We run upper-limb prosthetics clinics, own the electric hands that we lend to wearers, and repair them in our own workshop.
We need a myoelectric left hand with a powered flexion wrist, as one unit for an existing forearm socket.

1. Quantity 300 a year. We can pay 8,000 EUR a unit.
2. It plugs into our forearm rings: plug 23 mm long, body 37.3 mm, 40 mm over the lugs, ten face teeth at its end, and a groove for 20 balls of 2.8 mm, 5.8 mm from that end on a 34 mm circle.
3. The wearer turns it on the forearm by hand, at least 140 degrees each way; it stays where it is put, and comes off without tools.
4. Supply and two electrode signals arrive on a four-pole coaxial plug: 7.2 V, 4 A at most.
5. Medium adult size: no more than 230 mm from the plug's seat to the fingertips, and 54 mm across the wrist. Mass 654 g, for which our sockets are balanced.
6. The wrist bends at least 75 degrees back and 60 toward the palm, at 120 degrees a second when empty. It lifts 1.15 kg in the grip. Without power it holds the empty hand at any bend.
7. The hand takes an 80 mm jar, shuts in half a second, and pinches with 80 N. It keeps its grip without current.
8. With a flat battery the other hand can open it. One control stops both hand and wrist.
9. It survives 22 kg hung from the closed fingers, or pressing sideways at the grip. Pushed too hard, the wrist gives way unharmed, and the wearer can set it back.
10. The wrist meets IPX7. The hand takes rain and splashes.
11. No louder than 45 dB(A) at 1 m.
12. 1,000 light grips a day for three years.
13. Our workshop must be able to exchange hand or wrist separately, with ordinary hand tools.

**Design reasoning**

**What the loads ask**

The grip lies about 125 mm from the wrist's axis, so 1.15 kg there is 1.41 N m. I allow half a kilo of hand at 90 mm, another 0.44 N m: 1.85 N m in all, and I rate the wrist at 2.26. For the pinch, the tips lie 78 mm (finger) and 57 mm (thumb) from their pivots, and the thumb's linkage multiplies its share by 1.26. So 80 N asks at most 80 × (0.078 + 1.26 × 0.057) = 12.0 N m at the knuckle.

**A wrist that stays short**

A motor in line with the forearm is the obvious layout. Stacked up, it needs 8 mm for the circuit board, 23 for the motor, 11 for the reduction and 16 for the last gear's radius: the pivot stands 58 mm above the seat, and a bevel pair comes on top. With motor and gears across the wrist, parallel to its axis, the pivot stands at 43 mm. I take that.

A 14 mm brushless motor gives 3.7 mNm at 2 A. An O-ring belt (3.2:1), two planetary stages (11.3 and 3.07) and a last gear pair (32:3) make 1186:1. At 60 % efficiency that is 3.7 × 1186 × 0.6 = 2.6 N m. Unloaded, 37,000 rpm gives 187 degrees a second; allowing for slip and drag, I rate it at 180.

The first planetary's sun turns at 11,600 rpm, where teeth would be heard. Teeth would also be tiny: with eight on the sun, the 15.5 mm ring needs 83, module 0.19. So both stages roll on hardened, ground 100Cr6 rollers, graded 12 and 6 microns oversize. That grading is the price of quiet. The ring sits in rubber, the motor on O-rings.

The last pair carries the torque, so it has teeth: a three-tooth helical pinion and a 32-tooth gear, module 0.9, case-hardened. A 12-tooth pinion of that module would need a gear 115 mm across.

I leave out a brake. The motor's 1 mNm detent torque, times 1186, holds 1.19 N m unpowered, against 0.44 for the empty hand.

**Giving way**

Three folded spring arms take the gear's torque to the output shaft. A split bracket then clamps the hand to that shaft over a bronze lining, set to slip at 3.4 N m, above the 2.6 N m that the motor gives at 2 A. On the 2.5 A that it may take to start, the same sum gives 3.3, so the setting must be tried against a start under load. The clamp screws bear on disc springs, so a little wear changes the setting little. Two pins stop the slip after 39 degrees, before it can cut the cable. The angle sensor reads a magnet on the bracket, so it still knows where the hand is after a slip.

The hand stands on one jaw, leaving the other free to close. A side load therefore passes through a ring wall 1.3 mm thick and 12.2 mm long: 216 N × 119 mm = 25.7 N m, and 6 × 25,700 / (1.3 × 12.2²) = 800 MPa. That makes the bracket stainless 420 at 50 HRC.

**Fast and strong from one small motor**

Shutting 53.5 degrees in half a second while able to push 12 N m means 12 × 1.87 = 22 W at the fingers. With 60 % lost on the way that is 56 W, and the supply gives 29. So the drive needs two speeds. An 8 W motor runs through a belt, a 13:1 friction stage, a 9:1 toothed planetary, a 42:16 pair and a 22:3 pair: about 2250:1, or 250:1 while the planetary is bypassed. A coil spring drives directly until the torque rises, then spreads into the planetary's cup. The fingers move at about 215 degrees a second, then squeeze at 24.

One motor moves the index and middle fingers, and a link moves the thumb. Separate motors would add mass and price. A bent wire carries the ring and little fingers along.

To keep the grip, a self-locking worm would waste over half the power. I use a coil spring in a drum instead: motor torque winds it free, torque from the fingers spreads it tight. A sprung pin holds the drum. The slider through the palm's foot lifts that pin at one end of its travel and frees the fingers. Its switch closes only in the middle, so either end cuts the hand's supply and the wrist's bridge.

**Metal, skin and the price**

Dies for the wrist housing would be spread over 300 units a year, and every bearing seat would still need machining. So the price aim decides for bar and plate: a turned base and four milled slices of 6061, split across the pivot so that each seat is cut from a flat face. Dowels align the slices. The frame halves, fingers and thumb are milled 7075. Only the rubber parts, such as the band, tip pads and shell, need moulds. The shell is silicone, 2.2 mm thick, stretched over the hand plate's rim. Bearings, motors, belts, seals and screws are bought.

**The plug**

The crown's ten teeth lock into the forearm. The hand's race turns in the crown against four sprung balls, in 18 degree clicks, 162 degrees each way. Forced 9 degrees further, it turns a lock ring whose hollows let the 20 balls sink in, and the unit comes off.

**Wires across the joint**

An outside loop would snag. The hand's five cores go up a drilled duct in the housing and into the 3 mm bore of the output shaft. Before the seal they lie loose and share the twist over some 60 mm; beyond it a jacketed cable climbs through the bracket.

Round cores in one round hole would leave gaps, and water from the hand would run past a seal that grips only their jacket. So the jacket ends inside the shaft's seal, whose floor has a 0.4 mm hole for each 0.55 mm core. The grommet under the wrist's circuit board has four 0.8 mm holes for the 1 mm supply cores. These cores get their contacts once they are through.

**Building and mending**

The wrist drive is stacked in the centre body, closed by its slices, then screwed to the base. The hand is built and tried by itself. With the shell off, one plug and four screws from below free it from the wrist.

**Check against the brief**

- Price: not costed; quotes for the milled and ground parts, the moulds and the motors must be set against the 8,000 EUR before release. Metal parts without dies, one grip motor and bought standard parts serve it.
- Plug: met; the sizes are as given. Supply: not shown. The motors' current limits, 2.5 A as the wrist starts and 2 A for the grip, add up to 4.5 A, and the 4 A fuse only guards against faults; the boards must keep both together under 4 A.
- Turning on the forearm: met, 162 degrees each way. Staying put is in doubt: with the wrist bent, the lifted load and the hand can turn it with 1.85 N m, and the clicks are meant to hold 2. They may need stiffer springs. The click and release forces are to be tested.
- Length: met, about 208 mm with the fingers straight up. Wrist: met, 48.7 mm over the band.
- Mass: missed. My estimate is about 750 g against 654. The housing's slices, hand plate and frame halves must be thinned to shed 96 g; could the clinics balance their sockets for what can't go?
- Wrist travel: met, 86 and 67 degrees. Speed: met by calculation, 180 degrees a second without load and some 165 when it lifts the empty hand.
- Lifting 1.15 kg: to be tested. By calculation it takes 1.85 of 2.26 N m, for short spells, but the rollers must not slip. Holding unpowered: met by calculation.
- Jar: met, about 109 mm between the open tips. Shutting: to be tested; 0.25 s by calculation, as long as the skin's resistance doesn't bring in the slow gear.
- Pinch: to be tested. The stalled motor should give 13.5 N m, but the finger pinion's flanks then work near their short-life limit.
- Grip without current and opening by hand: to be tested, as the spring's friction and the release force decide them. One stop: met.
- 22 kg: missed, and to be tested once the clamp is changed as below. Hung from shut fingertips it puts 11 N m on the knuckle, and the wrist must give way until the load hangs under it, for which 39 degrees can be too few. The hand may have to be set back afterwards. Sideways, the bracket has margin, 800 MPa against a yield of some 1,350; the notched shaft needs proof: what its notch and bore leave, 2 mm at the thinnest, must be worked out for its share of the 25.7 N m.
- Giving way: missed, and to be tested once changed. The clamp slips for 39 degrees only; beyond that the stops load the gears, and 22 kg at the grip can put 27 N m on them, against 2.26 rated. The clamp must move between gear and output shaft, where slip can't cut the cable and needs no stops; room has to be found.
- IPX7: to be tested. The cable seals are the weakest place. Silicone with a stiffness of 1 N/mm², stretched by a quarter, presses on a core with about 2/3 × 1 × 0.25 = 0.17 N/mm²; even half of that is eight times the 0.01 of a metre of water. The test must also show that none creeps along the strands inside the cores. Rain: to be tested. The hand's only seal is its shell.
- Noise and three years' duty: to be tested.
- Exchange: met, with hexagon keys.

**A short slip and 96 g too many**

The model below doesn't have these two changes yet. The clamp holds up its release; the mass does too, unless the clinics can rebalance.

design.py (build123d, millimetres) builds the pieces and their assembly, and ends with product, the parts list, where each made piece names the folder of its shop programs. Its other words: bodies: what moves as one, the first standing still; joins: how the copies of a body hold; joints: a tree, each at 0 in the pose drawn; holds_by: the pair that keeps a setting, or hand, or load; flexible: thin and springy; stops: copies that meet at the end of a range; loops: pins that close a linkage; couples: gears, screws, belts and cables; followers: pushed along until they touch; springs: their two ends; cables: drawn only; order: each copy with the way it comes from, and how far; show: about six seconds of the product at work; stands: false if it is held, hung or bolted down; mounted: what a wall, door or bench holds; along: threaded on before the wire is fixed; part_of: the larger machine; in_place: wound, tied or threaded where it sits; limbs: a latch, tab or flap that bends as part of its piece; carries: the load of its use; yearly: how many are made in a year; spec: the ratings, loads, sizes and flows of such a product; turn: leaves its place by turning; drives: what moves each axis; tools: tool points with their payload. Part 1 of 4:

FILE: design.py
"""Myoelectric left hand on a powered flexion wrist, with a quick-disconnect coupling."""
import math
from collections import Counter, namedtuple
from functools import cache

from build123d import *


# z runs up from the coupling's teeth, +x toward the palm, +y toward the little finger. Points in the side view are (x, z);
# pairs named _Y are (from, to) along y; turned profiles are (diameter, place along the axis[, chamfer]).
Gear = namedtuple("Gear", "module teeth shift helix tip backlash")
X, Y, Z = Vector(1, 0, 0), Vector(0, 1, 0), Vector(0, 0, 1)


def polar(radius, angle, centre=(0, 0)):
    return (centre[0] + radius * math.cos(math.radians(angle)), centre[1] + radius * math.sin(math.radians(angle)))


def circle_of(count, radius, first=0, centre=(0, 0)):
    return [polar(radius, first + 360 * k / count, centre) for k in range(count)]


def pitch_radius(gear):
    return gear.module * gear.teeth / 2 / math.cos(math.radians(gear.helix))


def root_radius(gear):
    return pitch_radius(gear) + gear.module * (gear.shift - 1.25)


def sleeve(bore, outside, start, end, edge=0.15):
    """The profile of a plain ring."""
    return [(bore, start), (outside, start, edge), (outside, end, edge), (bore, end)]


def vee(pitch, place, cord, angle):
    """The corners of a groove in which a round cord wedges, clear of the floor."""
    lean = math.radians(angle / 2)
    return [(pitch + 2 * rise, place + side * (cord / 2 / math.cos(lean) + rise * math.tan(lean))) for side, rise in ((-1, 0.4), (-1, -0.65), (1, -0.65), (1, 0.4))]


# ---------------------------------------------------------------- fits and standard parts
PRESS, BOND, SLIDE = 0.016, 0.03, 0.01  # a pressed shaft is this much over its hole; a bonded or a sliding hole is this much over its shaft
PITCH = {1.6: 0.35, 2: 0.4, 2.5: 0.45, 3: 0.5}
CAP_HEAD = {1.6: (3, 1.5), 2: (3.8, 1.5), 2.5: (4.5, 2), 3: (5.5, 2.5)}  # ISO 4762: head and key; the stainless screws are A4-80
BEARINGS = {"MR52": (2, 5, 2.5), "MR74": (4, 7, 2.5), "L940": (4, 9, 2.5), "MR85": (5, 8, 2), "606": (6, 17, 6)}  # bore, outside, width
NEEDLE_BEARING, PIN_OVER = (6, 10, 6), 0.01  # HK0606; a hardened pin to ISO 8734 is this much over its size
HARD_PIN = 2 + PIN_OVER
DOWEL_SLIP, DOWEL_GRIP = 2.03, 1.99  # reamed for 2 m6 dowels: in a piece that slides onto several, and in the carrier disc, which alone holds its three
PLUNGER_D, PLUNGER_LENGTH, PLUNGER_BALL, BALL_DEPTH, GROMMET_D, GROMMET_BORE = 3, 4, 2, 0.4, 4.5, 2.6

# ---------------------------------------------------------------- coupling: the common quick-disconnect plug, for lamination rings of 40 to 54 mm
SEAT, PLUG_D, CAGE_D, LUG_D, SOCKET_D = 23, 37.3, 36, 40, 16
CAGE_TOP, LUG_FOOT, LUG_TOP = 7.25, 10.8, 13.6
BALL_COUNT, BALL_D, BALL_R, BALL_Z, BALL_POCKET = 20, 2.8, 17, 5.8, 3
LUG_COUNT, LUG_NOTCH, LUG_FIRST = 8, 4.6, -74.5
CROWN_TEETH, CROWN_GAP, CROWN_FIRST, TOOTH_ROOT = 10, 5.5, 27, 1.1
LUG_SCREWS, LUG_SCREW_Z, LUG_THREAD, WINDOW_D, WINDOW_ANGLE = [polar(15.9, a) for a in (58, 122, 238, 302)], 18.5, 3.9, 5.8, 60
CROWN_UNDER, CROWN_TOP, NECK_TOP, RACE_TOP, SPIGOT_D, NECK_D, FLANGE_D, PILOT_D = 2.3, 3.8, 7.4, 10.5, 20, 22, 29, 18
RETAINER = (19, 23.2, 1.15)  # groove, outside and thickness of the spiral ring for a 20 mm shaft
LOCK_D, LOCK_Z, LOCK_LUG_Z, SCALLOP_D, SCALLOP_DEPTH = 2 * BALL_R - BALL_D - 0.04, (3.85, 6.85), (2.4, 9.5), 4, 0.5
LOCK_TURN = 180 / BALL_COUNT  # from a land to a scallop; the stop lugs are twice as wide
COUPLING_TURN = 180 - 2 * LOCK_TURN
DETENT_R, DETENT_BALL, DETENT_HOLE, DIMPLE_D, DETENT_SPRING = 12.4, 3, 3.1, 2.4, (3, 0.6)
GUARDS, GUARD_BALL, GUARD_SEAT = circle_of(4, 14, 45), 2, 1.7
PLUG_SCREWS, DETENTS = circle_of(4, 12), [polar(DETENT_R, a) for a in (27, 153, 207, 333)]
DIMPLES, SCALLOPS = circle_of(BALL_COUNT, DETENT_R, LOCK_TURN), circle_of(BALL_COUNT, (LOCK_D + SCALLOP_D) / 2 - SCALLOP_DEPTH)
CLICK_Z, GUARD_Z = LOCK_Z[1] - DIMPLE_D / 2 + DETENT_BALL / math.sqrt(2), CROWN_TOP + math.sqrt(GUARD_BALL ** 2 - GUARD_SEAT ** 2) / 2
SPRING_FOOT = CLICK_Z + math.sqrt(DETENT_BALL ** 2 - (DETENT_SPRING[0] - 2 * DETENT_SPRING[1]) ** 2) / 2
CROWN = [(29, 0), (35, 0), (35, 1), (32 - 2 * BOND, 1), (32 - 2 * BOND, CROWN_TOP, 0.2), (NECK_D, CROWN_TOP), (NECK_D, NECK_TOP, 0.15), (SPIGOT_D + 0.04, NECK_TOP, 0.1), (SPIGOT_D + 0.04, CROWN_UNDER),
         (25, CROWN_UNDER), (25, TOOTH_ROOT), (29, TOOTH_ROOT)]
BALL_CAGE = sleeve(32, CAGE_D, 1, CAGE_TOP, 0.2)
LOCK_RING = [(NECK_D + 0.12, LOCK_Z[0], 0.3), (FLANGE_D + 0.2, LOCK_Z[0]), (FLANGE_D + 0.2, LOCK_LUG_Z[0]), (LOCK_D, LOCK_LUG_Z[0]), (LOCK_D, LOCK_LUG_Z[1]), (FLANGE_D + 0.2, LOCK_LUG_Z[1]),
             (FLANGE_D + 0.2, LOCK_Z[1]), (NECK_D + 0.12, LOCK_Z[1])]
RACE = [(SOCKET_D, 0.1), (SPIGOT_D, 0.1, 0.3), (SPIGOT_D, CROWN_UNDER - RETAINER[2]), (RETAINER[0], CROWN_UNDER - RETAINER[2]), (RETAINER[0], CROWN_UNDER + 0.1), (SPIGOT_D, CROWN_UNDER + 0.1),
        (SPIGOT_D, NECK_TOP + 0.05), (LOCK_D, NECK_TOP + 0.05), (LOCK_D, RACE_TOP), (PILOT_D - 0.1, RACE_TOP), (PILOT_D - 0.1, 15.5, 0.3), (SOCKET_D, 15.5, 0.2)]
LUG_RING = [(PILOT_D, RACE_TOP, 0.3), (31.4, RACE_TOP), (31.4, CAGE_TOP + 0.1, 0.2), (CAGE_D, CAGE_TOP + 0.1, 0.2), (CAGE_D, LUG_FOOT), (LUG_D, LUG_FOOT), (LUG_D, LUG_TOP, 0.3), (PILOT_D, LUG_TOP)]
COUPLING_BODY = [(PILOT_D, LUG_TOP, 0.3), (PLUG_D, LUG_TOP), (PLUG_D, 19.8), (34.4, SEAT), (PILOT_D, SEAT, 0.3)]

# ---------------------------------------------------------------- wrist housing
WRIST_D, BASE_FLOOR, BASE_TOP, BASE_EDGE, BAND_Z, BAND_WALL, BAND_SEAM, GLUE = 46.74, 26, 31, 1.3, (25, 37), 0.85, 0.15, 0.02
PIVOT = (0, 66)
BODY_Y, FORK_Y, COVER_FACE = (-10.3, 9), (-8.6, 6.2), 12.6
TALL_R, SHORT_R, EDGE_R, SADDLE_Z, HUB_R = 17.2, 7.5, 2.5, 60.2, 5.6
LOW_SHOULDER, HIGH_SHOULDER, FACET_Z, FACET_ANGLE = ((-27, 50), (-17.6, 54.7)), ((17.2, 62.8), (27, 56.8)), 48.5, 68
BASE = [(GROMMET_D, SEAT), (15, SEAT), (15, SEAT - 1.5), (PILOT_D - 0.05, SEAT - 1.5, 0.3), (PILOT_D - 0.05, SEAT), (WRIST_D, SEAT), (WRIST_D, BASE_TOP), (37.4, BASE_TOP, 0.3), (37.4, BASE_FLOOR),
        (GROMMET_D, BASE_FLOOR)]
BASE_SCREWS, BASE_THREAD = circle_of(4, 20.7, LUG_FIRST), 4.8  # above the notches of the lug ring, where a key reaches them
CAP_SCREWS = [((18.4, 46.6), -11.3), ((14.5, 34), -13.3), ((-16.6, 33.8), -11.3)]  # place and the head's seat
COVER_SCREWS = [((-14.6, 53.3), 14.6), ((16.4, 55.5), 13.6), ((14.5, 34), 14.6), ((-1, 34), 16.6)]
CAP_DOWELS, COVER_DOWELS, BASE_DOWELS = [(4, 35), (-9, 54)], [(6, 35), (14, 51.5)], circle_of(2, 20.7, -12)
STOP_SEAT = (18.2, -1.2)  # tapped for the removable 30 degree stop, which is not fitted
WRIST_BOARD_D, WRIST_BOARD_SCREWS, BOARD_T = 36, [(-10.5, -10.5), (10.5, 10.5)], 1
SUPPLY_CORE_D, SUPPLY_CORES, SUPPLY_BORE = 1, circle_of(4, 1.1, -135), 3.7  # the bore leaves the cores room to bend above the grommet's floor
WRIST_PLUGS = {"supply": (11, 0), "motor": (-10.9, 6.2), "halls": (-4.4, 12.6), "encoder": (4, 12.6), "hand": (-1.5, -13)}
DUCT, DUCT_D, DUCT_MOUTH, DUCT_TOP, DUCT_FLOOR = (-1.5, -18), 4.5, 5.7, 64, -20.5  # in the belt cap
ENCODER, ENCODER_D, ENCODER_LENGTH, MAGNET = (-3.4, 57.4), 4, 5, (7.2, 11, 2)  # beside the ring magnet on the bracket

# ---------------------------------------------------------------- wrist drive: belt 3.2, friction stages 11.3 and 3.07, evoloid pair 32:3
FLUTE_BALL, FLUTE_RUN = 1.5, 0.3  # the three-tooth pinions have round roots, which run on past the teeth and out into the collars
WRIST_PINION, WRIST_GEAR, WRIST_TEETH_Y = Gear(0.9, 3, 1, 26, 5.4, 0.06), Gear(0.9, 32, -1, -26, 31.7, 0.06), (9.4, 14.9)
DRIVE_ANGLE = -67.5
DRIVE = polar(pitch_radius(WRIST_PINION) + pitch_radius(WRIST_GEAR), DRIVE_ANGLE, PIVOT)
WRIST_MOTOR, WRIST_MOTOR_D, WRIST_MOTOR_Y = (-10.7, 42), 14, (-10.25, 12.55)
BELT_Y, BELT_CORD, VEE_ANGLE, SMALL_PITCH, LARGE_PITCH, PULLEY_BORE = -12.6, 1, 40, 5, 16, 2 + BOND
RING_BORE, RING_D, ISOLATOR_D, RING_Y, RING_FLOOR = 15.5, 17.5, 19.2, (-9, 2), 4.6
SUN_1, SUN_2, PIN_D, ROLLER_BORE, THRUST_BALL = 1.5, 7.5, 2, 2.15, 2
PRELOAD_1, PRELOAD_2, GRIP_PRELOAD = 0.012, 0.006, 0.007  # each ring gets rollers graded to this oversize
ROLLER_1, ROLLER_2 = (RING_BORE - SUN_1) / 2 + PRELOAD_1, (RING_BORE - SUN_2) / 2 + PRELOAD_2
ORBIT_1, ORBIT_2 = (RING_BORE + SUN_1) / 4, (RING_BORE + SUN_2) / 4
CARRIER_D, DISC_Y, CAGE_Y, CAGE_SCREW_R, POST_R = 15, (-5.2, -2.7), (-9.8, -8.6), 6, 1.5
WRIST_MOTOR_PULLEY = [(PULLEY_BORE, -14.2), (SMALL_PITCH + 0.8, -14.2, 0.15), *vee(SMALL_PITCH, BELT_Y, BELT_CORD, VEE_ANGLE), (SMALL_PITCH + 0.8, -11, 0.15), (PULLEY_BORE, -11)]
WRIST_PULLEY = [(PULLEY_BORE, -14.4), (4, -14.4), (4, -13.8), (LARGE_PITCH + 0.8, -13.8, 0.15), *vee(LARGE_PITCH, BELT_Y, BELT_CORD, VEE_ANGLE), (LARGE_PITCH + 0.8, -11.4, 0.15), (PULLEY_BORE, -11.4)]
WRIST_SUN = [(0, -17.4), (2, -17.4, 0.15), (2, -14.9), (2.9, -14.9), (2.9, -14.4), (2, -14.4), (2, -11.2), (SUN_1, -11.2), (SUN_1, -5.42, 0.1), (0, -5.42)]
WAVE_WASHER = (3.4, 4.8, 0.7)  # bore, outside and height as fitted; behind the sun's bearing, it keeps the sun on the thrust balls
FIRST_ROLLER, SECOND_ROLLER = sleeve(ROLLER_BORE, ROLLER_1, -8.5, -5.3), sleeve(ROLLER_BORE, ROLLER_2, -1.7, 1.3, 0.1)
ROLLER_CAGE, CARRIER_DISC = [(3, CAGE_Y[0]), (CARRIER_D, CAGE_Y[0]), (CARRIER_D, DISC_Y[0]), (3, DISC_Y[0])], sleeve(4, CARRIER_D, *DISC_Y)
SECOND_SUN = [(0, -3.4), (THRUST_BALL, -3.4), (THRUST_BALL, DISC_Y[0]), (4 + PRESS, DISC_Y[0], 0.2), (4 + PRESS, DISC_Y[1]), (SUN_2, DISC_Y[1]), (SUN_2, 1.1, 0.3), (THRUST_BALL, 1.1), (THRUST_BALL, -0.62), (0, -0.62)]
ROLLER_PIN = [(0, -2.4), (3.2, -2.4, 0.1), (3.2, -1.8), (PIN_D + PRESS, -1.8), (PIN_D + PRESS, 3.4, 0.2), (0, 3.4)]
OUTPUT_CARRIER = [(3, 1.4), (CARRIER_D, 1.4, 0.15), (CARRIER_D, 3.4, 0.15), (6, 3.4), (6, 4.4, 0.15), (3, 4.4, 0.2)]
WRIST_RING = sleeve(RING_BORE, RING_D, *RING_Y, 0.2)
PINION_SEATS, PINION_D, PINION_HOME, PINION_RELIEF = (5.7, 16.2), BEARINGS["L940"][0] - BOND, BEARINGS["L940"][1] + BOND, 7
PINION_COLLARS, WRIST_SQUARE = (PINION_SEATS[0] + BEARINGS["L940"][2], PINION_SEATS[1]), (2.6, 18.8, 20.2)  # the square indexes it while the flutes are cut
COVER_HOME, END_FLOAT = BEARINGS["L940"][1] + SLIDE, 0.05  # the cover slides off its bearing
WRIST_PINION_BLANK = [(0, 1.4), (3 + PRESS, 1.4, 0.2), (3 + PRESS, 4.4), (PINION_D, 4.4, 0.15), (PINION_D, PINION_COLLARS[0]), (5, PINION_COLLARS[0]), (5, WRIST_TEETH_Y[0]), (WRIST_PINION.tip, WRIST_TEETH_Y[0]),
                      (WRIST_PINION.tip, WRIST_TEETH_Y[1]), (5, WRIST_TEETH_Y[1]), (5, PINION_COLLARS[1]), (PINION_D, PINION_COLLARS[1]), (PINION_D, WRIST_SQUARE[2]), (0, WRIST_SQUARE[2])]
SHAFT_D, SHAFT_FLATS, JOURNAL_D, CHANNEL_D, COLLAR_D, COLLAR_Y = 7, 6, 6, 3, 9.4, (9.1, 9.7)
SHAFT_NOTCH, NOTCH_FLOOR, SEAL_Y = (-3.8, 1), -0.7, (-10.4, -6.7)  # the notch is cut to that far below the axis
JACKET_Y, SEAL_HOLES = -8, circle_of(5, 0.7, -108)  # where the hand cable's jacket ends in the seal, and the holes for its cores
GLAND_MOUTH, GLAND_ANGLE = SHAFT_D + 2, 60  # the countersink that leads each shaft seal into its gland
ELASTIC_T, ELASTIC_ROOM, LINK_PIN_D, LINK_PIN_LENGTH, LINK_PINS, LINK_EYE = 4, 23.2, 3, 8, circle_of(3, 8.8), 3.03
ELASTIC_Y = (WRIST_TEETH_Y[1] + END_FLOAT, WRIST_TEETH_Y[1] + END_FLOAT + ELASTIC_T)
BUSH_D, BUSH_LENGTH, BUSH_SEATS, GEAR_ROOM_Y, BRACKET_Y = 8, 3, (-13.3, ELASTIC_Y[1] + END_FLOAT), 15.3, (-8.2, 5.8)
BRACKET_MID, GEAR_BORE, SHAFT_END = sum(BRACKET_Y) / 2, SHAFT_D + 0.02, BUSH_SEATS[1] + BUSH_LENGTH - 0.3
OUTPUT_BUSH = sleeve(JOURNAL_D + 0.03, BUSH_D + 2 * PRESS, 0, BUSH_LENGTH, 0.2)
WRIST_GEAR_BLANK = [(GEAR_BORE, COLLAR_Y[1], 0.2), (COLLAR_D + 0.6, COLLAR_Y[1]), (COLLAR_D + 0.6, WRIST_TEETH_Y[0]), (WRIST_GEAR.tip, WRIST_TEETH_Y[0]), (WRIST_GEAR.tip, WRIST_TEETH_Y[1]),
                    (GEAR_BORE, WRIST_TEETH_Y[1])]
OUTPUT_SHAFT = [(0, 0.5), (CHANNEL_D, 0.5), (CHANNEL_D, BUSH_SEATS[0], 0.7), (JOURNAL_D, BUSH_SEATS[0], 0.3), (JOURNAL_D, BODY_Y[0]), (SHAFT_D, BODY_Y[0], 0.2),
                (SHAFT_D, COLLAR_Y[0]), (COLLAR_D, COLLAR_Y[0]), (COLLAR_D, COLLAR_Y[1]), (SHAFT_D, COLLAR_Y[1]), (SHAFT_D, ELASTIC_Y[1], 0.2), (JOURNAL_D, ELASTIC_Y[1]),
                (JOURNAL_D, SHAFT_END, 0.3), (0, SHAFT_END)]

# ---------------------------------------------------------------- bracket and hand plate
SLIT, CLAMP_Z, CLAMP_SEAT, FLANK_CHAMFER, JAW_GAP = 0.4, 74.6, -2.8, 0.5, 0.2
PLATE_FOOT, PLATE_FLANGE, PLATE_TOP = 83.6, 89.5, 92
BACK_FLANK = [(-12, PLATE_FOOT), (-11.6, 79.8, 3), (-4.6, 68.2)]
PALM_FLANK = [(12.2, PLATE_FOOT), (9.5, 79.6, 4), (8.8, 76.2, 2), (3.4, 69.5)]
CLAMP_SCREWS = [BRACKET_MID - 4, BRACKET_MID + 4]
PLATE_SCREWS, PLATE_SCREW_Z, PLATE_DOWELS = [(-6.8, y) for y in CLAMP_SCREWS], 88.9, [(-2.4, -6.2), (-9.4, BRACKET_MID)]  # all in the back jaw
MAGNET_Y = BRACKET_Y[0] - 0.2
DISC_STACK, LINING_D, LINING_SLIT, LINING_NOTCH, LINING_FLOOR = (2.2, 5, 2.1), 8.6, 1.6, (-2.7, 1.3), 1.4  # the stack's bore, outside and height as set
CLAMP_BUSH = sleeve(SHAFT_D, LINING_D, MAGNET_Y + MAGNET[2], BRACKET_Y[1], 0.2)
SLIP_STOPS, SLIP_STOP_LENGTH, CABLE_EXIT, EXIT_D = [(x, BRACKET_MID) for x in (-2.9, 2.9)], 16, (0, -0.2), 2.6
BRACKET_PIN_HOLE = 2.05  # dowels and slip stops are bonded in the hardened bracket
PLATE_RIM = [(-14, -24.3), (-22.8, -2), (-13.3, 24.3), (-2, 28), (14.5, 20.5), (20.6, 8.5), (21.4, -7.5), (18.6, -16), (12.7, -23.3), (-4, -28)]
PLATE_ENDS, PLATE_WAIST, WAIST_HALF, PLATE_POCKET = (-17, 18), 12, 15, 6.5

# ---------------------------------------------------------------- hand: axes and linkage
MID, SPLIT, FRAME_Y, SLOT_Y = -9, -14.2, (-21.2, 3.2), (-14.2, -3.8)
KNUCKLE, THUMB_PIVOT, GRIP_RANGE, THUMB_RANGE, WRIST_RANGE = (-14, 149), (31, 144.5), (-40, 13.5), (-17.5, 56), (-86, 67)
HUB_Y, SECTOR_Y, LINK_T, LINK_SLOT = (-14, -4), (-17, -4), 3, 3.2
LINK_ARM, LINK_ANGLE, TAIL_ARM, TAIL_ANGLE, TAIL_PIN_D, TAIL_PIN_LENGTH = 9.5, 57, 7.6, -112, 3, 10
LINK_PIN, TAIL_PIN = polar(LINK_ARM, LINK_ANGLE, KNUCKLE), polar(TAIL_ARM, TAIL_ANGLE, THUMB_PIVOT)
LINK_KNEE, LINK_W, LINK_BLEND = (4, 146.8), 4, 2
LINK_EYES, THUMB_BORE = [(LINK_PIN, 7, 4.03), (TAIL_PIN, 6, 3.03)], 5.5  # place, outside, bore
# The shifts add up to 0.9, which spreads the centres and keeps the contact off the pinion's tightly curved root. The overlap is one pitch.
# Its flanks bear 1250 MPa (1500 at the sector's tip) at the rated torque, and 1800 (2170) in a 100 N pinch
FINGER_PINION, SECTOR, SECTOR_SPAN, SHAFT_ANGLE, FINGER_CENTRES = Gear(1.25, 3, 1.15, 18, 7.6, 0.08), Gear(1.25, 22, -0.25, -18, 30.2, 0.08), (-48, 21), -70, 17.4
DRIVE_PINION, DRIVE_GEAR, GEAR_Y, DRUM_ANGLE = Gear(0.6, 16, 0.2, -15, 11.35, 0.05), Gear(0.6, 42, -0.2, 15, 27, 0.05), (5.8, 9.8), -25
SHAFT = polar(FINGER_CENTRES, SHAFT_ANGLE, KNUCKLE)
DRUM = polar(pitch_radius(DRIVE_PINION) + pitch_radius(DRIVE_GEAR), DRUM_ANGLE, SHAFT)
BELT_SPAN, BELT_ANGLE, PULLEY_TEETH, PULLEY_D = 21, -135, 10, 8.8  # HTD 3M belt of 24 teeth
MOTOR, MOTOR_D, MOTOR_LENGTH = polar(BELT_SPAN, BELT_ANGLE, DRUM), 16, 40
MOTOR_SCREWS = circle_of(2, 5, BELT_ANGLE + 90, MOTOR)
OPEN_FACE, STOP_D = SHAFT_ANGLE + SECTOR_SPAN[1] - GRIP_RANGE[0], 4
OPEN_STOP = polar(STOP_D / 2, OPEN_FACE + 90, polar(11.8, OPEN_FACE, KNUCKLE))  # the sector's edge meets this pin, and the motor stalls
THUMB_ARM, KNUCKLE_ARM = [(27, 121, 8), (35, 141.5), (27, 146.5), (20, 143, 8), (9, 142.5, 8)], [(-9, 152.5), (-20.4, 150), (-21, 140, 8)]  # a third number rounds the corner
MAIN_OUTLINE = [(-21, PLATE_TOP), (19.5, PLATE_TOP), (19.5, 108, 8), *THUMB_ARM, (2.2, 145.3, 3), (1.4, 153.2, 3.8), *KNUCKLE_ARM]
SIDE_OUTLINE = [(-16, PLATE_TOP), (12, PLATE_TOP), (16, 103, 8), *THUMB_ARM, (0, 146, 8), *KNUCKLE_ARM, (-17.8, 104, 8)]
KNUCKLE_LOBE, THUMB_LOBE, LOBE_Y, ROOT_Y = 6.5, 5, (-17.4, -0.6), (-17.2, -0.8)
KNUCKLE_D, KNUCKLE_LENGTH, KNUCKLE_SEAT, KNUCKLE_BUSH_LENGTH, PAD_Y = 6, 28, 8, 6, (-24.2, 5.2)
KNUCKLE_BUSH = sleeve(KNUCKLE_D + 0.04, KNUCKLE_SEAT + 2 * PRESS, 0, KNUCKLE_BUSH_LENGTH, 0.2)
SECTOR_ROOM = [(-26, 135), (KNUCKLE[0], 131.5, 6), (-4.5, 135.5)]
FRAME_SCREWS, FRAME_DOWEL = [(0.5, 137.3), (23, 126.5), (10.5, 105.5)], (18, 113.5)
MAIN_FOOT_SCREWS, SIDE_FOOT_SCREWS, SIDE_FOOT_SEAT, FOOT_THREAD = [(x, -1.7) for x in (-16, 16)], [(x, -17.7) for x in (-11, 9)], 89, 6.4  # from below, through the hand plate
HAND_CABLE_D, CORE_D, CABLE_BEND, BOARD_POSTS, BOARD_Y = 1.8, 0.55, 5.6, [(-17.5, 120), (6.5, 140.5)], 13.2
HAND_BOARD = [(-20.5, 117), (-14, 117), (-12, 119.5), (9.5, 119.5), (9.5, 143.5), (-5.5, 143.5), (-5.5, 155), (-18.5, 155), (-20.5, 147)]
HAND_PLUGS = {"supply": (3.9, 123.4), "motor": (-6, 123.4), "switch": (5.5, 130.9)}
FINGER = [(-19.4, 149), (-18.8, 165), (-15.3, 176.5), (-10.2, 190.3), (-0.5, 201.3), (6.5, 206.7), (8.9, 202.6), (3.5, 195.5), (-2.7, 186.5), (-4.8, 176), (-6.5, 166), (-5.4, 156), (-9, 147)]
FINGER_TIP, FINGER_TIP_ANGLE, FINGER_STEP, FINGER_Y = (14.5, 207.9), 30, (162, 167.5), (-21.5, -16.5)
FINGER_HOLES = [((-11.6, 171.5), 6.5), ((-9, 179.5), 6), ((-6.4, 187), 5), ((-2.2, 193.3), 4), ((2.3, 199), 3)]
WIRE_D, WIRE_BEND, WIRE_Y, WIRE_Z, WIRE_ROOT = 2, 4, 1.2, 165, (-18.2, -7.8)
WIRE_PATH = [*((x, WIRE_Y, WIRE_Z) for x in WIRE_ROOT), (WIRE_ROOT[1], 16.4, WIRE_Z), (-2, 16.4, 182.5), (12, 16.4, 197.3), (12, 24.8, 197.3), (-2, 24.8, 182.5), (-9.5, 24.8, WIRE_Z), (-9.5, 24.8, 155),
             (-7, 36, 155), (2.5, 36.8, 168), (14.5, 37.5, 183.5)]
THUMB_BONE = [(34.6, 141.6), (44.3, 152), (49.8, 163), (54.4, 175.5), (50.2, 177.6), (43.3, 166.3), (37, 157), (27.6, 147.6)]
THUMB_TIP, THUMB_TIP_ANGLE, THUMB_STEP = (54.6, 181.7), 62, 163
THUMB_HOLES = [((38.3, 151.6), 5), ((43, 158), 5), ((47.3, 166.5), 4), ((50.3, 172.3), 3)]
TIP_W, TIP_H, TIP_REACH, PAD_D, PAD_SPAN = 5, 4.6, 4.5, 10, (-3.5, 10)

# ---------------------------------------------------------------- grip drive: belt 1, friction stage 13, planetary 9 (1 in the fast gear), 42:16, 22:3
GRIP_SUN, GRIP_RING_BORE, GRIP_RING_D = 1.44, 17.3, 19.5
GRIP_ROLLER, GRIP_ORBIT = (GRIP_RING_BORE - GRIP_SUN) / 2 + GRIP_PRELOAD, (GRIP_RING_BORE + GRIP_SUN) / 4
SUN, PLANET, ANNULUS = Gear(0.3, 8, 0.65, 0, 3.15, 0.03), Gear(0.3, 28, -0.65, 0, 8.6, 0.03), Gear(0.3, 64, -0.65, 0, 19.6, -0.04)
PLANET_ORBIT, ANNULUS_BORE, ANNULUS_D, ANNULUS_Y = pitch_radius(SUN) + pitch_radius(PLANET), 18.5, 21.6, (-8.1, -5.6)
DRUM_D, DRUM_NECK, DRUM_HOLES, DRUM_HOLE, LOCK_BORE, CUP_BORE, CUP_ROOM = 23.5, 21.7, 8, (2.1, 2.8), 13, 12.6, 15
RELEASE_Y, SLIDER_Z, SLIDER_D, SLIDER_TRAVEL, FULCRUM = -10.5, 97.3, 4, 2, (-18.5, 113.3)
DRUM_PROFILE = [(GRIP_RING_D, FRAME_Y[0], 0.2), (DRUM_NECK - 0.08, FRAME_Y[0], 0.3), (DRUM_NECK - 0.08, -14.15), (DRUM_D - 0.08, -14.15), (DRUM_D - 0.08, -12.4), (22.6, -12.4), (22.6, -8.6), (DRUM_D - 0.08, -8.6),
                (DRUM_D - 0.08, ANNULUS_Y[1], 0.2), (ANNULUS_D, ANNULUS_Y[1], 0.2), (ANNULUS_D, -8.4), (7 + BOND, -8.4), (7 + BOND, -11.2), (LOCK_BORE, -11.2), (LOCK_BORE, -15.4, 0.3), (GRIP_RING_D, -15.4)]
GRIP_RING_FREE_BORE = GRIP_RING_BORE + 0.015  # as ground; the press fit in the drum closes it to size, and only then are its rollers graded
GRIP_RING = sleeve(GRIP_RING_FREE_BORE, GRIP_RING_D + 2 * PRESS, FRAME_Y[0], -16.2, 0.25)
GRIP_ROLLER_PROFILE = [(3.4, -20.55), (3.4, -21.2), *sleeve(ROLLER_BORE, GRIP_ROLLER, -21.2, -18.2)[1:], (ROLLER_BORE, -20.55)]
GRIP_ROLLER_PIN = [(0, -21.2), (3.2, -21.2, 0.1), (3.2, -20.6), (PIN_D + PRESS, -20.6), (PIN_D + PRESS, -16.4, 0.2), (0, -16.4)]
GRIP_SUN_PROFILE = [(0, -28.1), (2, -28.1, 0.15), (2, -21.5), (GRIP_SUN, -21.5), (GRIP_SUN, -18.15, 0.1), (0, -18.15)]
BRIDGE_LEGS, BRIDGE_Y, LEG_SPIGOT = circle_of(2, 13.2, BELT_ANGLE, DRUM), (-28.4, -25.6), (3.5, 1)
PULLEY = [(PULLEY_BORE, -25.3, 0.15), (PULLEY_D, -25.3), (PULLEY_D, -22), (10.6, -22), (10.6, -21.4), (PULLEY_BORE, -21.4)]
MOTOR_PULLEY = [(2 + SLIDE, BRIDGE_Y[0]), (6, BRIDGE_Y[0]), (6, -25.9), (10, -25.9), (10, PULLEY[0][1]), (PULLEY_D, PULLEY[0][1]), (PULLEY_D, -21.7), (2 + SLIDE, -21.7, 0.15)]
SET_SCREW_Y, SET_SCREW, MOTOR_FLAT = -27, (1.6, 2), (0.8, 3)  # the flat's distance from the shaft's axis, and its length
DOG_Y, LOCK_BAR, LOCK_WIRE, COIL_PITCH, TANG_PLAY = (-16.3, -11.3), 3, 0.7, 0.71, 0.5
GRIP_CARRIER = [(0, -18.1), (14, -18.1, 0.15), (14, DOG_Y[0]), (10, DOG_Y[0]), (10, DOG_Y[1]), (2.05, DOG_Y[1]), (2.05, -17.7), (0, -17.7)]
LOCK_HUB = [(0, -17.6), (2, -17.6, 0.15), (2, -16.2), (10, -16.2), (10, -11.3), (4.8, -11.3), (4.8, -10.9), (4 - BOND, -10.9), (4 - BOND, -8.4, 0.15), (2, -8.4), (2, -12.8), (0, -12.8)]
SUN_Y, PLANET_Y, SUN_PILOT, HUB_END = (-8.4, -5.6), (-8, -5.7), 1.98, -1.4
SUN_BLANK = [(0, -12.2), (2 + PRESS, -12.2, 0.15), (2 + PRESS, SUN_Y[0]), (SUN.tip, SUN_Y[0]), (SUN.tip, SUN_Y[1]), (2 + PRESS, SUN_Y[1]), (2 + PRESS, HUB_END), (SUN_PILOT, HUB_END), (SUN_PILOT, 0.4, 0.15), (0, 0.4)]
PLANET_BLANK, PLANET_BUSH = [(4, PLANET_Y[0], 0.15), (PLANET.tip, PLANET_Y[0]), (PLANET.tip, PLANET_Y[1]), (4, PLANET_Y[1])], (HARD_PIN + 0.03, 4.02, 2)
ANNULUS_BLANK = sleeve(ANNULUS_BORE, ANNULUS_D + 2 * PRESS, *ANNULUS_Y, 0.25)
CUP_FLOOR, CUP_RIM, WRAP_D, SLIP_D, OUTPUT_D = -3.55, 2.9, 11, 8.8, 4 - BOND
CUP = [(4, -5.55), (14.4, -5.55, 0.2), (14.4, CUP_RIM, 0.2), (CUP_BORE, CUP_RIM, 0.2), (CUP_BORE, CUP_FLOOR), (4, CUP_FLOOR)]
FAST_HUB = [(2, SUN_Y[1]), (CUP[0][0] - 0.04, SUN_Y[1], 0.1), (CUP[0][0] - 0.04, -3.5), (7.4, -3.5), (7.4, -2.7), (SLIP_D, -2.7, 0.15), (SLIP_D, -1.75), (WRAP_D, -1.75, 0.1), (WRAP_D, HUB_END), (2, HUB_END)]
SLIP_RING = sleeve(SLIP_D - 0.35, SLIP_D - 0.35 + 1.6, -3.5, -1.8, 0.05)  # as made: it springs open on the fast hub, and slips there at 66 N mm
LUG_Y, LUG_WIDTH, LUG_ROOT = (1.65, 2.35), 3, 5.2
CUP_BUSH, OUTPUT_FACE = (SUN_PILOT + 0.04, 4.02, 2), HUB_END + 0.05  # bore, outside, length; it sits in the output, on the sun gear's pilot
PINION_Y, OUTPUT_SEAT = (GEAR_Y[0] - 0.1, GEAR_Y[1] + 0.1), BEARINGS["MR85"][0] - BOND
GRIP_OUTPUT = [(0, OUTPUT_FACE + CUP_BUSH[2]), (4, OUTPUT_FACE + CUP_BUSH[2]), (4, OUTPUT_FACE), (WRAP_D, OUTPUT_FACE, 0.4), (WRAP_D, LUG_Y[0]), (CUP_BORE - 0.06, LUG_Y[0]), (CUP_BORE - 0.06, CUP_RIM),
               (5.8, CUP_RIM), (5.8, FRAME_Y[1]), (OUTPUT_SEAT, FRAME_Y[1]), (OUTPUT_SEAT, PINION_Y[0]), (4 + PRESS, PINION_Y[0]), (4 + PRESS, PINION_Y[1]), (OUTPUT_D, PINION_Y[1]), (OUTPUT_D, 12.6, 0.2), (0, 12.6)]
FLANGE_FACE, FLANGE_SPIGOT, CAP_Y, CAP_LEG, CAP_R = 5, (16.6, 2.4), (10.2, 12.7), 4.8, 9.8
FLANGE = [(8 + BOND, FRAME_Y[1], 0.2), (CUP_ROOM, FRAME_Y[1]), (CUP_ROOM, FLANGE_SPIGOT[1]), (FLANGE_SPIGOT[0] - 0.03, FLANGE_SPIGOT[1], 0.2), (FLANGE_SPIGOT[0] - 0.03, FRAME_Y[1]), (24, FRAME_Y[1]), (24, FLANGE_FACE, 0.3),
          (2 * CAP_R - CAP_LEG - 0.04, FLANGE_FACE), (2 * CAP_R - CAP_LEG - 0.04, 5.6, 0.15), (7, 5.6), (7, FRAME_Y[1] + BEARINGS["MR85"][2]), (8 + BOND, FRAME_Y[1] + BEARINGS["MR85"][2])]
FLANGE_SCREWS = [polar(CAP_R, DRUM_ANGLE + turn) for turn in (0, 110, -110)]
DRIVE_PINION_BLANK = [(4, PINION_Y[0], 0.2), (DRIVE_PINION.tip, PINION_Y[0]), (DRIVE_PINION.tip, PINION_Y[1]), (4, PINION_Y[1])]
DRIVE_GEAR_BLANK = [(4.5, FRAME_Y[1], 0.2), (7.5, FRAME_Y[1]), (7.5, GEAR_Y[0]), (DRIVE_GEAR.tip, GEAR_Y[0]), (DRIVE_GEAR.tip, GEAR_Y[1]), (4.5, GEAR_Y[1])]
# Needles on the belt's side. The ball bearing (C0 835 N) takes the teeth's thrust through the drive gear's hub: 260 N in a full pinch, as both helices have one hand
SHAFT_SEATS, FINGER_SQUARE = (-23.6, FRAME_Y[1] - BEARINGS["606"][2]), (3, GEAR_Y[1] + 0.2, 12)
FINGER_PINION_BLANK = [(0, SHAFT_SEATS[0]), (NEEDLE_BEARING[0], SHAFT_SEATS[0], 0.4), (NEEDLE_BEARING[0], SECTOR_Y[0]), (FINGER_PINION.tip, SECTOR_Y[0]), (FINGER_PINION.tip, SECTOR_Y[1]), (7, SECTOR_Y[1]),
                       (7, SHAFT_SEATS[1]), (BEARINGS["606"][0], SHAFT_SEATS[1]), (BEARINGS["606"][0], FRAME_Y[1] - 0.1, 0.2), (4.5 + PRESS, FRAME_Y[1] - 0.1), (4.5 + PRESS, FINGER_SQUARE[2]), (0, FINGER_SQUARE[2])]
LINK_SLEEVE = sleeve(2.5, 3.97, ROOT_Y[0] + 0.1, ROOT_Y[1] - 0.1, 0.2)  # flush with the fingers' roots, so that its screws seat on it and leave the link free
CLIP_GROOVES = (LOBE_Y[0] - 0.75, LOBE_Y[1] + 0.05)
THUMB_AXLE = [(0, -19), (3.98, -19, 0.2), *((d, y + step) for y in CLIP_GROOVES for d, step in ((3.98, 0), (3.2, 0), (3.2, 0.7), (3.98, 0.7))), (3.98, 1, 0.2), (0, 1)]
LEVER_X, LEVER_FOOT, LEVER_W, LEVER_ROOM, SPRING_ROOM, PIN_CLIP, PIN_TIP = (-19.6, -17.4), (-17.4, -15.2), 6.6, -12.5, (-15, -5.6), -7.5, -1.95
RELEASE_PIN = [(0, -20.8), (4, -20.8, 0.2), (4, LEVER_X[0]), (1.96, LEVER_X[0]), (1.96, PIN_CLIP), (1.5, PIN_CLIP), (1.5, PIN_CLIP + 0.5), (1.96, PIN_CLIP + 0.5), (1.96, PIN_TIP, 0.2), (0, PIN_TIP)]
ROD_D, STOP_PIN, DETENT_X, SWITCH_X, BUTTON_FACES = SLIDER_D - 0.05, -7.5, 0, 9, (LEVER_FOOT[0], 17.6)
ROD_ENDS, WAIST = (BUTTON_FACES[0] - 1.6, BUTTON_FACES[1] + 1.6), (STOP_PIN - SLIDER_TRAVEL - 0.92, STOP_PIN + SLIDER_TRAVEL + 0.92)
SLIDER_ROD = [(0, ROD_ENDS[0]), (2.5 + PRESS, ROD_ENDS[0], 0.2), (2.5 + PRESS, BUTTON_FACES[0]), (ROD_D, BUTTON_FACES[0]), (ROD_D, WAIST[0]), (2.6, WAIST[0]), (2.6, WAIST[1]), (ROD_D, WAIST[1]),
              *((d, SWITCH_X + side * 2.1 + step) for side in (-1, 1) for d, step in ((ROD_D, -1.8), (2.8, -1.1), (2.8, 1.1), (ROD_D, 1.8))),
              (ROD_D, BUTTON_FACES[1]), (2.5 + PRESS, BUTTON_FACES[1]), (2.5 + PRESS, ROD_ENDS[1], 0.2), (0, ROD_ENDS[1])]
NOTCH_D, NOTCH_DEPTH = 2, 0.2
BUTTON = [(2.5, 0), (7.2, 0, 0.2), (7.2, 1.7, 0.6), (2.5, 1.7)]
SWITCH_BODY, PIN_SPRING, BUTTON_ROOM = (5.2, 5.5, 3), (3, 0.2), 15.5
SWITCH_FACE, SWITCH_SLOT, CLICK_Y = RELEASE_Y + ROD_D / 2 + 0.4, SWITCH_BODY[2] + 0.1, RELEASE_Y + ROD_D / 2 - NOTCH_DEPTH + PLUNGER_BALL / 2
SWITCH_SCREW = (SWITCH_X, SWITCH_FACE + SWITCH_BODY[1] + 1.02)  # crosses the slot behind the switch, and keeps it on the floor
TANG_BEND, RING_GAP = 0.8, 0.8
LEVER_BORE, LEVER_HOLES = HARD_PIN + 0.02, [(LEVER_FOOT[0], SLIDER_Z - 0.2, SLIDER_D + 1), (LEVER_X[0], DRUM[1], 2.8)]
BACKLOCK_COIL, BACKLOCK_FREE_R = (LOCK_BORE, -15, 5, (LOCK_BAR + LOCK_WIRE) / 2 + TANG_PLAY, (2, 2)), 6.3  # its bore, start, turns, the tangs' offset and lengths as it sits; its radius as wound
SHIFT_COIL, SHIFT_FREE_R = (CUP_BORE, -3.15, 7, 0, (0.9, 0)), 5.5  # spread into the cup, and its radius as wound
LOCK_WASHER, PLANET_WASHER = (GRIP_RING_D - 0.3, 11, -16.2, 0.8), (ANNULUS_D - 0.3, 5.6, -8.4, 0.3)  # outside, bore, start, thickness


# ---------------------------------------------------------------- ways of drawing
def across(y):
    """The side view's plane at y; its normal points to -y."""
    return Plane.XZ.offset(-y)


def on(points, y):
    return [(x, y, z) for x, z in points]


def level(points, z):
    return [(x, y, z) for x, y in points]


def chamfered(profile):
    """A turned profile's corners (diameter, place), with the chamfers that a third number asks for."""
    out = []
    for before, (d, z, *size), after in zip([profile[-1], *profile], profile, [*profile[1:], profile[0]]):
        for other in (before, after) if size else ():
            run = math.hypot((other[0] - d) / 2, other[1] - z)
            out.append((d + (other[0] - d) * size[0] / run, z + (other[1] - z) * size[0] / run))
        out += [] if size else [(d, z)]
    return out


def turned(profile, axis=Axis.Y):
    """Revolves a profile in the part being built."""
    side = Y if axis == Axis.X else X
    revolve(Face(Wire.make_polygon([side * d / 2 + axis.direction * z for d, z in chamfered(profile)])), axis)


def turned_piece(profile, axis=Axis.Y):
    with BuildPart() as piece:
        turned(profile, axis)
    return piece.part


def holes(places, way, *steps, sink=0, sink_angle=90):
    """Holes from the places along way, as steps of (diameter, depth); sink is the diameter of a countersunk mouth."""
    for d, depth in steps:
        add([Solid.make_cylinder(d / 2, depth, Plane(p, z_dir=way)) for p in places], mode=Mode.SUBTRACT)
    if sink:
        depth = (sink - steps[0][0]) / 2 / math.tan(math.radians(sink_angle / 2))
        add([Solid.make_cone(sink / 2, steps[0][0] / 2, depth, Plane(p, z_dir=way)) for p in places], mode=Mode.SUBTRACT)


def thread(d, depth):
    """The steps of a blind tapped hole."""
    return (d, depth), (d - PITCH[d], depth + 1.5 * PITCH[d] + 0.1)


def round_groove(pitch, place, width, axis=Axis.Y):
    """Cuts a groove with a round floor, whose centre lies on the pitch diameter."""
    side = Y if axis == Axis.X else X
    with BuildSketch(Plane(side * pitch / 2 + axis.direction * place, side, side.cross(axis.direction)), mode=Mode.PRIVATE) as section:
        SlotCenterPoint((1, 0), (0, 0), width)
    revolve(section.sketch, axis, mode=Mode.SUBTRACT)


def rounded(points, radius):
    """A face through the corner points, with every corner rounded; a third number is that corner's own radius."""
    with BuildSketch(mode=Mode.PRIVATE) as shape:
        Polygon(*(p[:2] for p in points), align=None)
        for x, z, *own in points:
            if size := (own or [radius])[0]:
                fillet(shape.vertices().sort_by_distance((x, z))[0], size)
    face = shape.face()
    return face if face.normal_at().Z > 0 else -face

def strip(a, b, width):
    """A face of that width from a to b, with round ends."""
    with BuildSketch(mode=Mode.PRIVATE) as shape:
        SlotCenterPoint(((a[0] + b[0]) / 2, (a[1] + b[1]) / 2), b, width)
    return shape.face()


def wedge(centre, radius, start, end):
    """A sector of a circle."""
    arc = Edge.make_three_point_arc(*(polar(radius, a, centre) for a in (start, (start + end) / 2, end)))
    return Face(Wire([Edge.make_line(centre, arc @ 0), arc, Edge.make_line(arc @ 1, centre)]))


def involute(gear):
    """The base radius, and half the angle that a tooth takes up there."""
    pressure = math.radians(20)
    slant = math.atan(math.tan(pressure) / math.cos(math.radians(gear.helix)))
    half = (math.pi / 2 + 2 * gear.shift * math.tan(pressure)) / gear.teeth - gear.backlash / (2 * pitch_radius(gear))
    return pitch_radius(gear) * math.cos(slant), half + math.tan(slant) - slant


def twist_rate(gear):
    """Radians that the teeth turn through in a millimetre."""
    return math.tan(math.radians(gear.helix)) / pitch_radius(gear)


def ball_on_flank(gear, roll):
    """Radius, and angle from the tooth's middle, of the centre of a ball that touches the flank."""
    base, half = involute(gear)
    lean = math.atan(base * twist_rate(gear))
    out = roll + FLUTE_BALL / 2 * math.cos(lean) / base
    return base * math.hypot(1, out), half + FLUTE_BALL / 2 / (base * math.cos(lean)) - out + math.atan(out)


def root_roll(gear):
    """Where the flanks end and the round root begins: the ball touches both flanks there."""
    return min((k / 1000 for k in range(1500)), key=lambda roll: abs(ball_on_flank(gear, roll)[1] - math.pi / gear.teeth))


def toothed(gear, root):
    """The outline of a gear's teeth, the first of them on +X; a root of None is round."""
    (base, half), step, tip, edges = involute(gear), 2 * math.pi / gear.teeth, gear.tip / 2, []
    first, last = root_roll(gear) if root is None else math.sqrt(max((root / base) ** 2 - 1, 0)), math.sqrt((tip / base) ** 2 - 1)
    line = [(base * math.hypot(1, roll), half - roll + math.atan(roll)) for roll in (first + (last - first) * k / 4 for k in range(5))]
    floor, foot = (ball_on_flank(gear, first)[0] - FLUTE_BALL / 2, line[0][0]) if root is None else (root, root)

    def spot(radius, angle):
        return Vector(radius * math.cos(angle), radius * math.sin(angle))

    for k in range(gear.teeth):
        rising, falling = ([spot(r, k * step + way * a) for r, a in line[::-way]] for way in (-1, 1))
        gap = [spot(foot, k * step + line[0][1]), spot(floor, (k + 0.5) * step), spot(foot, (k + 1) * step - line[0][1])]
        edges += [Edge.make_spline(rising), Edge.make_three_point_arc(rising[-1], spot(tip, k * step), falling[0]), Edge.make_spline(falling), Edge.make_three_point_arc(*gap)]
        if line[0][0] > foot + 1e-6:
            edges += [Edge.make_line(falling[-1], gap[0]), Edge.make_line(gap[2], spot(line[0][0], (k + 1) * step - line[0][1]))]
    return Face(Wire(edges))


def teeth(gear, start, end):
    """A toothed cylinder along Y, with a tooth on +X halfway along."""
    twist = math.degrees((end - start) * twist_rate(gear))
    outline = Plane((0, start, 0), X, Y) * toothed(gear, None if gear.teeth == 3 else root_radius(gear)).rotate(Axis.Z, -twist / 2)
    return Solid.extrude_linear_with_rotation(outline, (0, start, 0), Y * (end - start), twist) if twist else Solid.extrude(outline, Y * (end - start))


def toothed_shaft(profile, gear, span):
    """A turned shaft whose collar over that span is cut into teeth."""
    with BuildPart() as piece:
        turned(profile)
        holes([(0, span[0], 0)], Y, (gear.tip + 1, span[1] - span[0]))
        add(teeth(gear, *span))
    return piece.part


def flats(width, start, end):
    """Cuts a square on a shaft along Y."""
    with BuildSketch(across(end), mode=Mode.PRIVATE) as rim:
        Circle(width)
        Rectangle(width, width, mode=Mode.SUBTRACT)
    extrude(across(end) * rim.sketch_local, end - start, mode=Mode.SUBTRACT)


def fluted_shaft(profile, gear, span, square):
    """A three-tooth pinion in one piece with its shaft. The flutes end round in the collars, so that no neck weakens it."""
    reach = FLUTE_RUN + FLUTE_BALL / 2
    start, end = span[0] - reach, span[1] + reach
    blank = [(d + (d == gear.tip), y, *edge) for d, y, *edge in profile]
    with BuildPart() as piece:
        add(teeth(gear, start, end))
        add(turned_piece([(d and d + 0.2, y) for d, y, *_ in blank]), mode=Mode.INTERSECT)
        add([Solid.make_cylinder(gear.tip, 20, Plane((0, y, 0), z_dir=way)) for y, way in ((start, -Y), (end, Y))])
        fillet([e for f in piece.faces().filter_by(Plane.XZ) for w in f.inner_wires() for e in w.edges()], 0.4 * FLUTE_BALL)
        add(turned_piece(blank), mode=Mode.INTERSECT)
        flats(*square)
    return piece.part


def wire_along(path, d):
    """Sweeps a round wire in the part being built."""
    sweep(Face(Wire.make_circle(d / 2, Plane(path @ 0, z_dir=path % 0))), path)


# ---------------------------------------------------------------- coupling
def make_crown():
    """Its face teeth lock into the forearm's toothed ring. The race turns in its neck, and the lock ring round it, as far as the notch lets."""
    with BuildPart() as crown:
        turned(CROWN, Axis.Z)
        with BuildSketch(), PolarLocations(16, CROWN_TEETH, CROWN_FIRST):
            Rectangle(6, CROWN_GAP)
        extrude(amount=TOOTH_ROOT, mode=Mode.SUBTRACT)
        with BuildSketch(Plane.XY.offset(CROWN_UNDER)) as notch:
            add(wedge((0, 0), CAGE_D, 180 - 2 * LOCK_TURN, 180 + 2 * LOCK_TURN))
            Circle(FLANGE_D / 2 - 1.2, mode=Mode.SUBTRACT)
            fillet(notch.vertices().sort_by(Axis.X)[-2:], 1.05)
        extrude(amount=CROWN_TOP - CROWN_UNDER, mode=Mode.SUBTRACT)
        holes(level(GUARDS, CROWN_TOP), -Z, (GUARD_SEAT, 1))
    return crown.part


def make_ball_cage():
    """The pockets are open inward, toward the lock ring; the lug ring is their lid."""
    floor = BALL_Z - BALL_D / 2
    with BuildPart(mode=Mode.PRIVATE) as pocket:
        with BuildSketch():
            SlotCenterPoint((-1, 0), (0, 0), BALL_POCKET)
        extrude(amount=2 * BALL_POCKET)
        fillet(pocket.faces().sort_by(Axis.Z)[0].edges(), BALL_POCKET / 2 - 0.01)
    with BuildPart() as cage:
        turned(BALL_CAGE, Axis.Z)
        with Locations((0, 0, floor)), PolarLocations(BALL_R, BALL_COUNT, LOCK_TURN):
            add(pocket.part, mode=Mode.SUBTRACT)
    return cage.part


def make_lock_ring():
    """Its lands hold the balls out in the forearm's groove, and the dimples on top are the clicks, of 2 N m. The same springs hold its guard balls in the crown, with 3.5 N m.
    Forced on by the race's lug, it turns its scallops to the balls and frees the forearm; turned back, the clicks take it along until it locks."""
    with BuildPart() as ring:
        turned(LOCK_RING, Axis.Z)
        for face, end in zip(LOCK_Z, LOCK_LUG_Z):
            with BuildSketch(Plane.XY.offset(face)):
                Circle(CAGE_D / 2)
                add(wedge((0, 0), CAGE_D, 180 - LOCK_TURN, 180 + LOCK_TURN), mode=Mode.SUBTRACT)
            extrude(amount=end - face, mode=Mode.SUBTRACT)
        holes(level(SCALLOPS, LOCK_LUG_Z[1]), -Z, (SCALLOP_D, LOCK_LUG_Z[1] - LOCK_Z[0] + 0.1))
        holes(level(GUARDS, LOCK_Z[0]), Z, (GUARD_BALL + 0.05, GUARD_Z + GUARD_BALL / 2 - LOCK_Z[0]))
        with Locations(*level(DIMPLES, LOCK_Z[1])):
            Cone(0, DIMPLE_D / 2, DIMPLE_D / 2, align=(Align.CENTER, Align.CENTER, Align.MAX), mode=Mode.SUBTRACT)
    return ring.part


def make_race():
    """The hand's journal: its spigot turns in the crown, between its flange and the retaining ring. After nine clicks either way its lug meets the lock ring's."""
    reliefs = [polar(1.05, side * (LOCK_TURN + 90), polar(FLANGE_D / 2 - 0.1, side * LOCK_TURN)) for side in (-1, 1)]
    with BuildPart() as race:
        turned(RACE, Axis.Z)
        with BuildSketch(Plane.XY.offset(RACE_TOP)):
            Circle(CAGE_D / 2)
            Circle(FLANGE_D / 2, mode=Mode.SUBTRACT)
            add(wedge((0, 0), CAGE_D, -LOCK_TURN, LOCK_TURN), mode=Mode.SUBTRACT)
            add([strip(p, polar(2, side * LOCK_TURN, p), 2.1) for p, side in zip(reliefs, (-1, 1))])
        extrude(amount=NECK_TOP - RACE_TOP, mode=Mode.SUBTRACT)
        holes(level(PLUG_SCREWS, RACE_TOP), -Z, (3, RACE_TOP - NECK_TOP))
        holes(level(DETENTS, RACE_TOP), -Z, (DETENT_HOLE, RACE_TOP - NECK_TOP))
    return race.part


def coil_spring(outside, wire, length):
    with BuildPart() as spring:
        with BuildSketch():
            Circle(outside / 2)
            Circle(outside / 2 - wire, mode=Mode.SUBTRACT)
        extrude(amount=length)
    return spring.part


def make_detent_spring():
    return coil_spring(*DETENT_SPRING, SEAT - SPRING_FOOT)


def make_lug_ring():
    with BuildPart() as ring:
        turned(LUG_RING, Axis.Z)
        with BuildSketch(Plane.XY.offset(LUG_FOOT)):
            with PolarLocations(PLUG_D / 2 + 2, LUG_COUNT, LUG_FIRST):
                RectangleRounded(4, LUG_NOTCH, 1.6)
        extrude(amount=LUG_TOP - LUG_FOOT, mode=Mode.SUBTRACT)
        holes(level(PLUG_SCREWS, LUG_TOP), -Z, (3.2, LUG_TOP - RACE_TOP))
        holes(level(LUG_SCREWS, LUG_TOP), -Z, *thread(3, LUG_THREAD))
        holes(level(DETENTS, LUG_TOP), -Z, (DETENT_HOLE, LUG_TOP - RACE_TOP))
    return ring.part


def coupling_body_blank():
    with BuildPart() as body:
        turned(COUPLING_BODY, Axis.Z)
        holes(level(PLUG_SCREWS, SEAT), -Z, (3.2, SEAT - LUG_TOP))
        holes(level(DETENTS, SEAT), -Z, (DETENT_HOLE, SEAT - LUG_TOP))
        holes(level(LUG_SCREWS, SEAT), -Z, (3.2, SEAT - LUG_TOP), (WINDOW_D, SEAT - LUG_SCREW_Z))
    return body.part


def make_coupling_body():
    """The screws' funnels break through its side in a V, so that the heads show."""
    depth = SEAT - LUG_SCREW_Z
    with BuildPart() as body:
        add(coupling_body_blank())
        with Locations(*level(LUG_SCREWS, LUG_SCREW_Z)):
            Cone(WINDOW_D / 2, WINDOW_D / 2 + depth * math.tan(math.radians(WINDOW_ANGLE / 2)), depth, align=(Align.CENTER, Align.CENTER, Align.MIN), mode=Mode.SUBTRACT)
    return body.part


# ---------------------------------------------------------------- wrist housing
def make_base():
    with BuildPart() as base:
        turned(BASE, Axis.Z)
        fillet(base.faces().filter_by(GeomType.CYLINDER).sort_by(SortBy.AREA)[-1].edges().sort_by(Axis.Z)[0], BASE_EDGE)
        holes(level(BASE_DOWELS, BASE_TOP), -Z, (2, 3.7))
        holes(level(PLUG_SCREWS, BASE_FLOOR), -Z, (3.2, BASE_FLOOR - SEAT), sink=6.8)
        holes(level(WRIST_BOARD_SCREWS, BASE_FLOOR), -Z, (2, BASE_FLOOR - SEAT))
        holes(level(BASE_SCREWS, SEAT), Z, (2.2, BASE_TOP - SEAT), (4, 2.2))
    return base.part


def make_band():
    """Stuck over the base's seam and the lower screws, which it seals; a fine line runs round its middle. Its wall is as thin as a mould fills"""
    bore, outside, middle = WRIST_D + 2 * GLUE, WRIST_D + 2 * BAND_WALL, sum(BAND_Z) / 2
    return turned_piece([(bore, BAND_Z[0]), (outside, BAND_Z[0]), (outside, middle - BAND_SEAM), (outside + 2 * BAND_SEAM, middle), (outside, middle + BAND_SEAM), (outside, BAND_Z[1]), (bore, BAND_Z[1])], Axis.Z)


def tangent_slope(point, radius):
    """The angle of the line from a point that touches a circle round the pivot on its upper side."""
    dx, dz = PIVOT[0] - point[0], PIVOT[1] - point[1]
    return math.atan2(dz, abs(dx)) + math.asin(radius / math.hypot(dx, dz))


@cache
def housing(cheek):
    """The round housing under one of its three skylines, with its edge rounded."""
    (low_end, low), (high, high_end) = LOW_SHOULDER, HIGH_SHOULDER
    if cheek == "short":
        left, right = math.tan(tangent_slope(low, SHORT_R)), math.tan(tangent_slope(high, SHORT_R))
        x = (high[1] - low[1] + left * low[0] + right * high[0]) / (left + right)
        top = [(*low, 5), (x, low[1] + left * (x - low[0]), SHORT_R), (*high, 5)]
    elif cheek == "tall":
        top = [(-TALL_R, low[1] + 0.2, 2.1), (-TALL_R, PIVOT[1] + TALL_R, TALL_R - 0.01), (TALL_R, PIVOT[1] + TALL_R, TALL_R - 0.01), (*high, 2.1)]
    else:
        top = []
    with BuildPart() as block:
        with BuildSketch(across(0)):
            add(rounded([(low_end[0], BASE_TOP), low_end, *top, high_end, (high_end[0], BASE_TOP)], 0))
        extrude(amount=WRIST_D, both=True)
        with Locations((0, 0, BASE_TOP)):
            Cylinder(WRIST_D / 2, 60, rotation=(0, 0, 90), align=(Align.CENTER, Align.CENTER, Align.MIN), mode=Mode.INTERSECT)
        side = block.faces().filter_by(GeomType.CYLINDER).sort_by(SortBy.AREA)[-1]
        fillet([e for e in side.edges() if e.bounding_box().min.Z > BASE_TOP + 1], EDGE_R)
    return block.part


def slice_of(cheek, start, end):
    return housing(cheek) & Solid.make_box(60, end - start, 100, Plane((-30, start, 0)))


def housing_middle():
    """A pointed facet takes the corner off its low shoulder."""
    tip = (-WRIST_D / 2, FACET_Z)
    with BuildPart() as middle:
        add([slice_of("short", BODY_Y[0], MID / 2), slice_of("tall", MID / 2, BODY_Y[1])])
        with BuildSketch(across(0)):
            add(rounded([polar(-2, FACET_ANGLE, tip), polar(8, FACET_ANGLE, tip), (-WRIST_D, FACET_Z + 8)], 0))
        extrude(amount=WRIST_D, both=True, mode=Mode.SUBTRACT)
    return middle.part
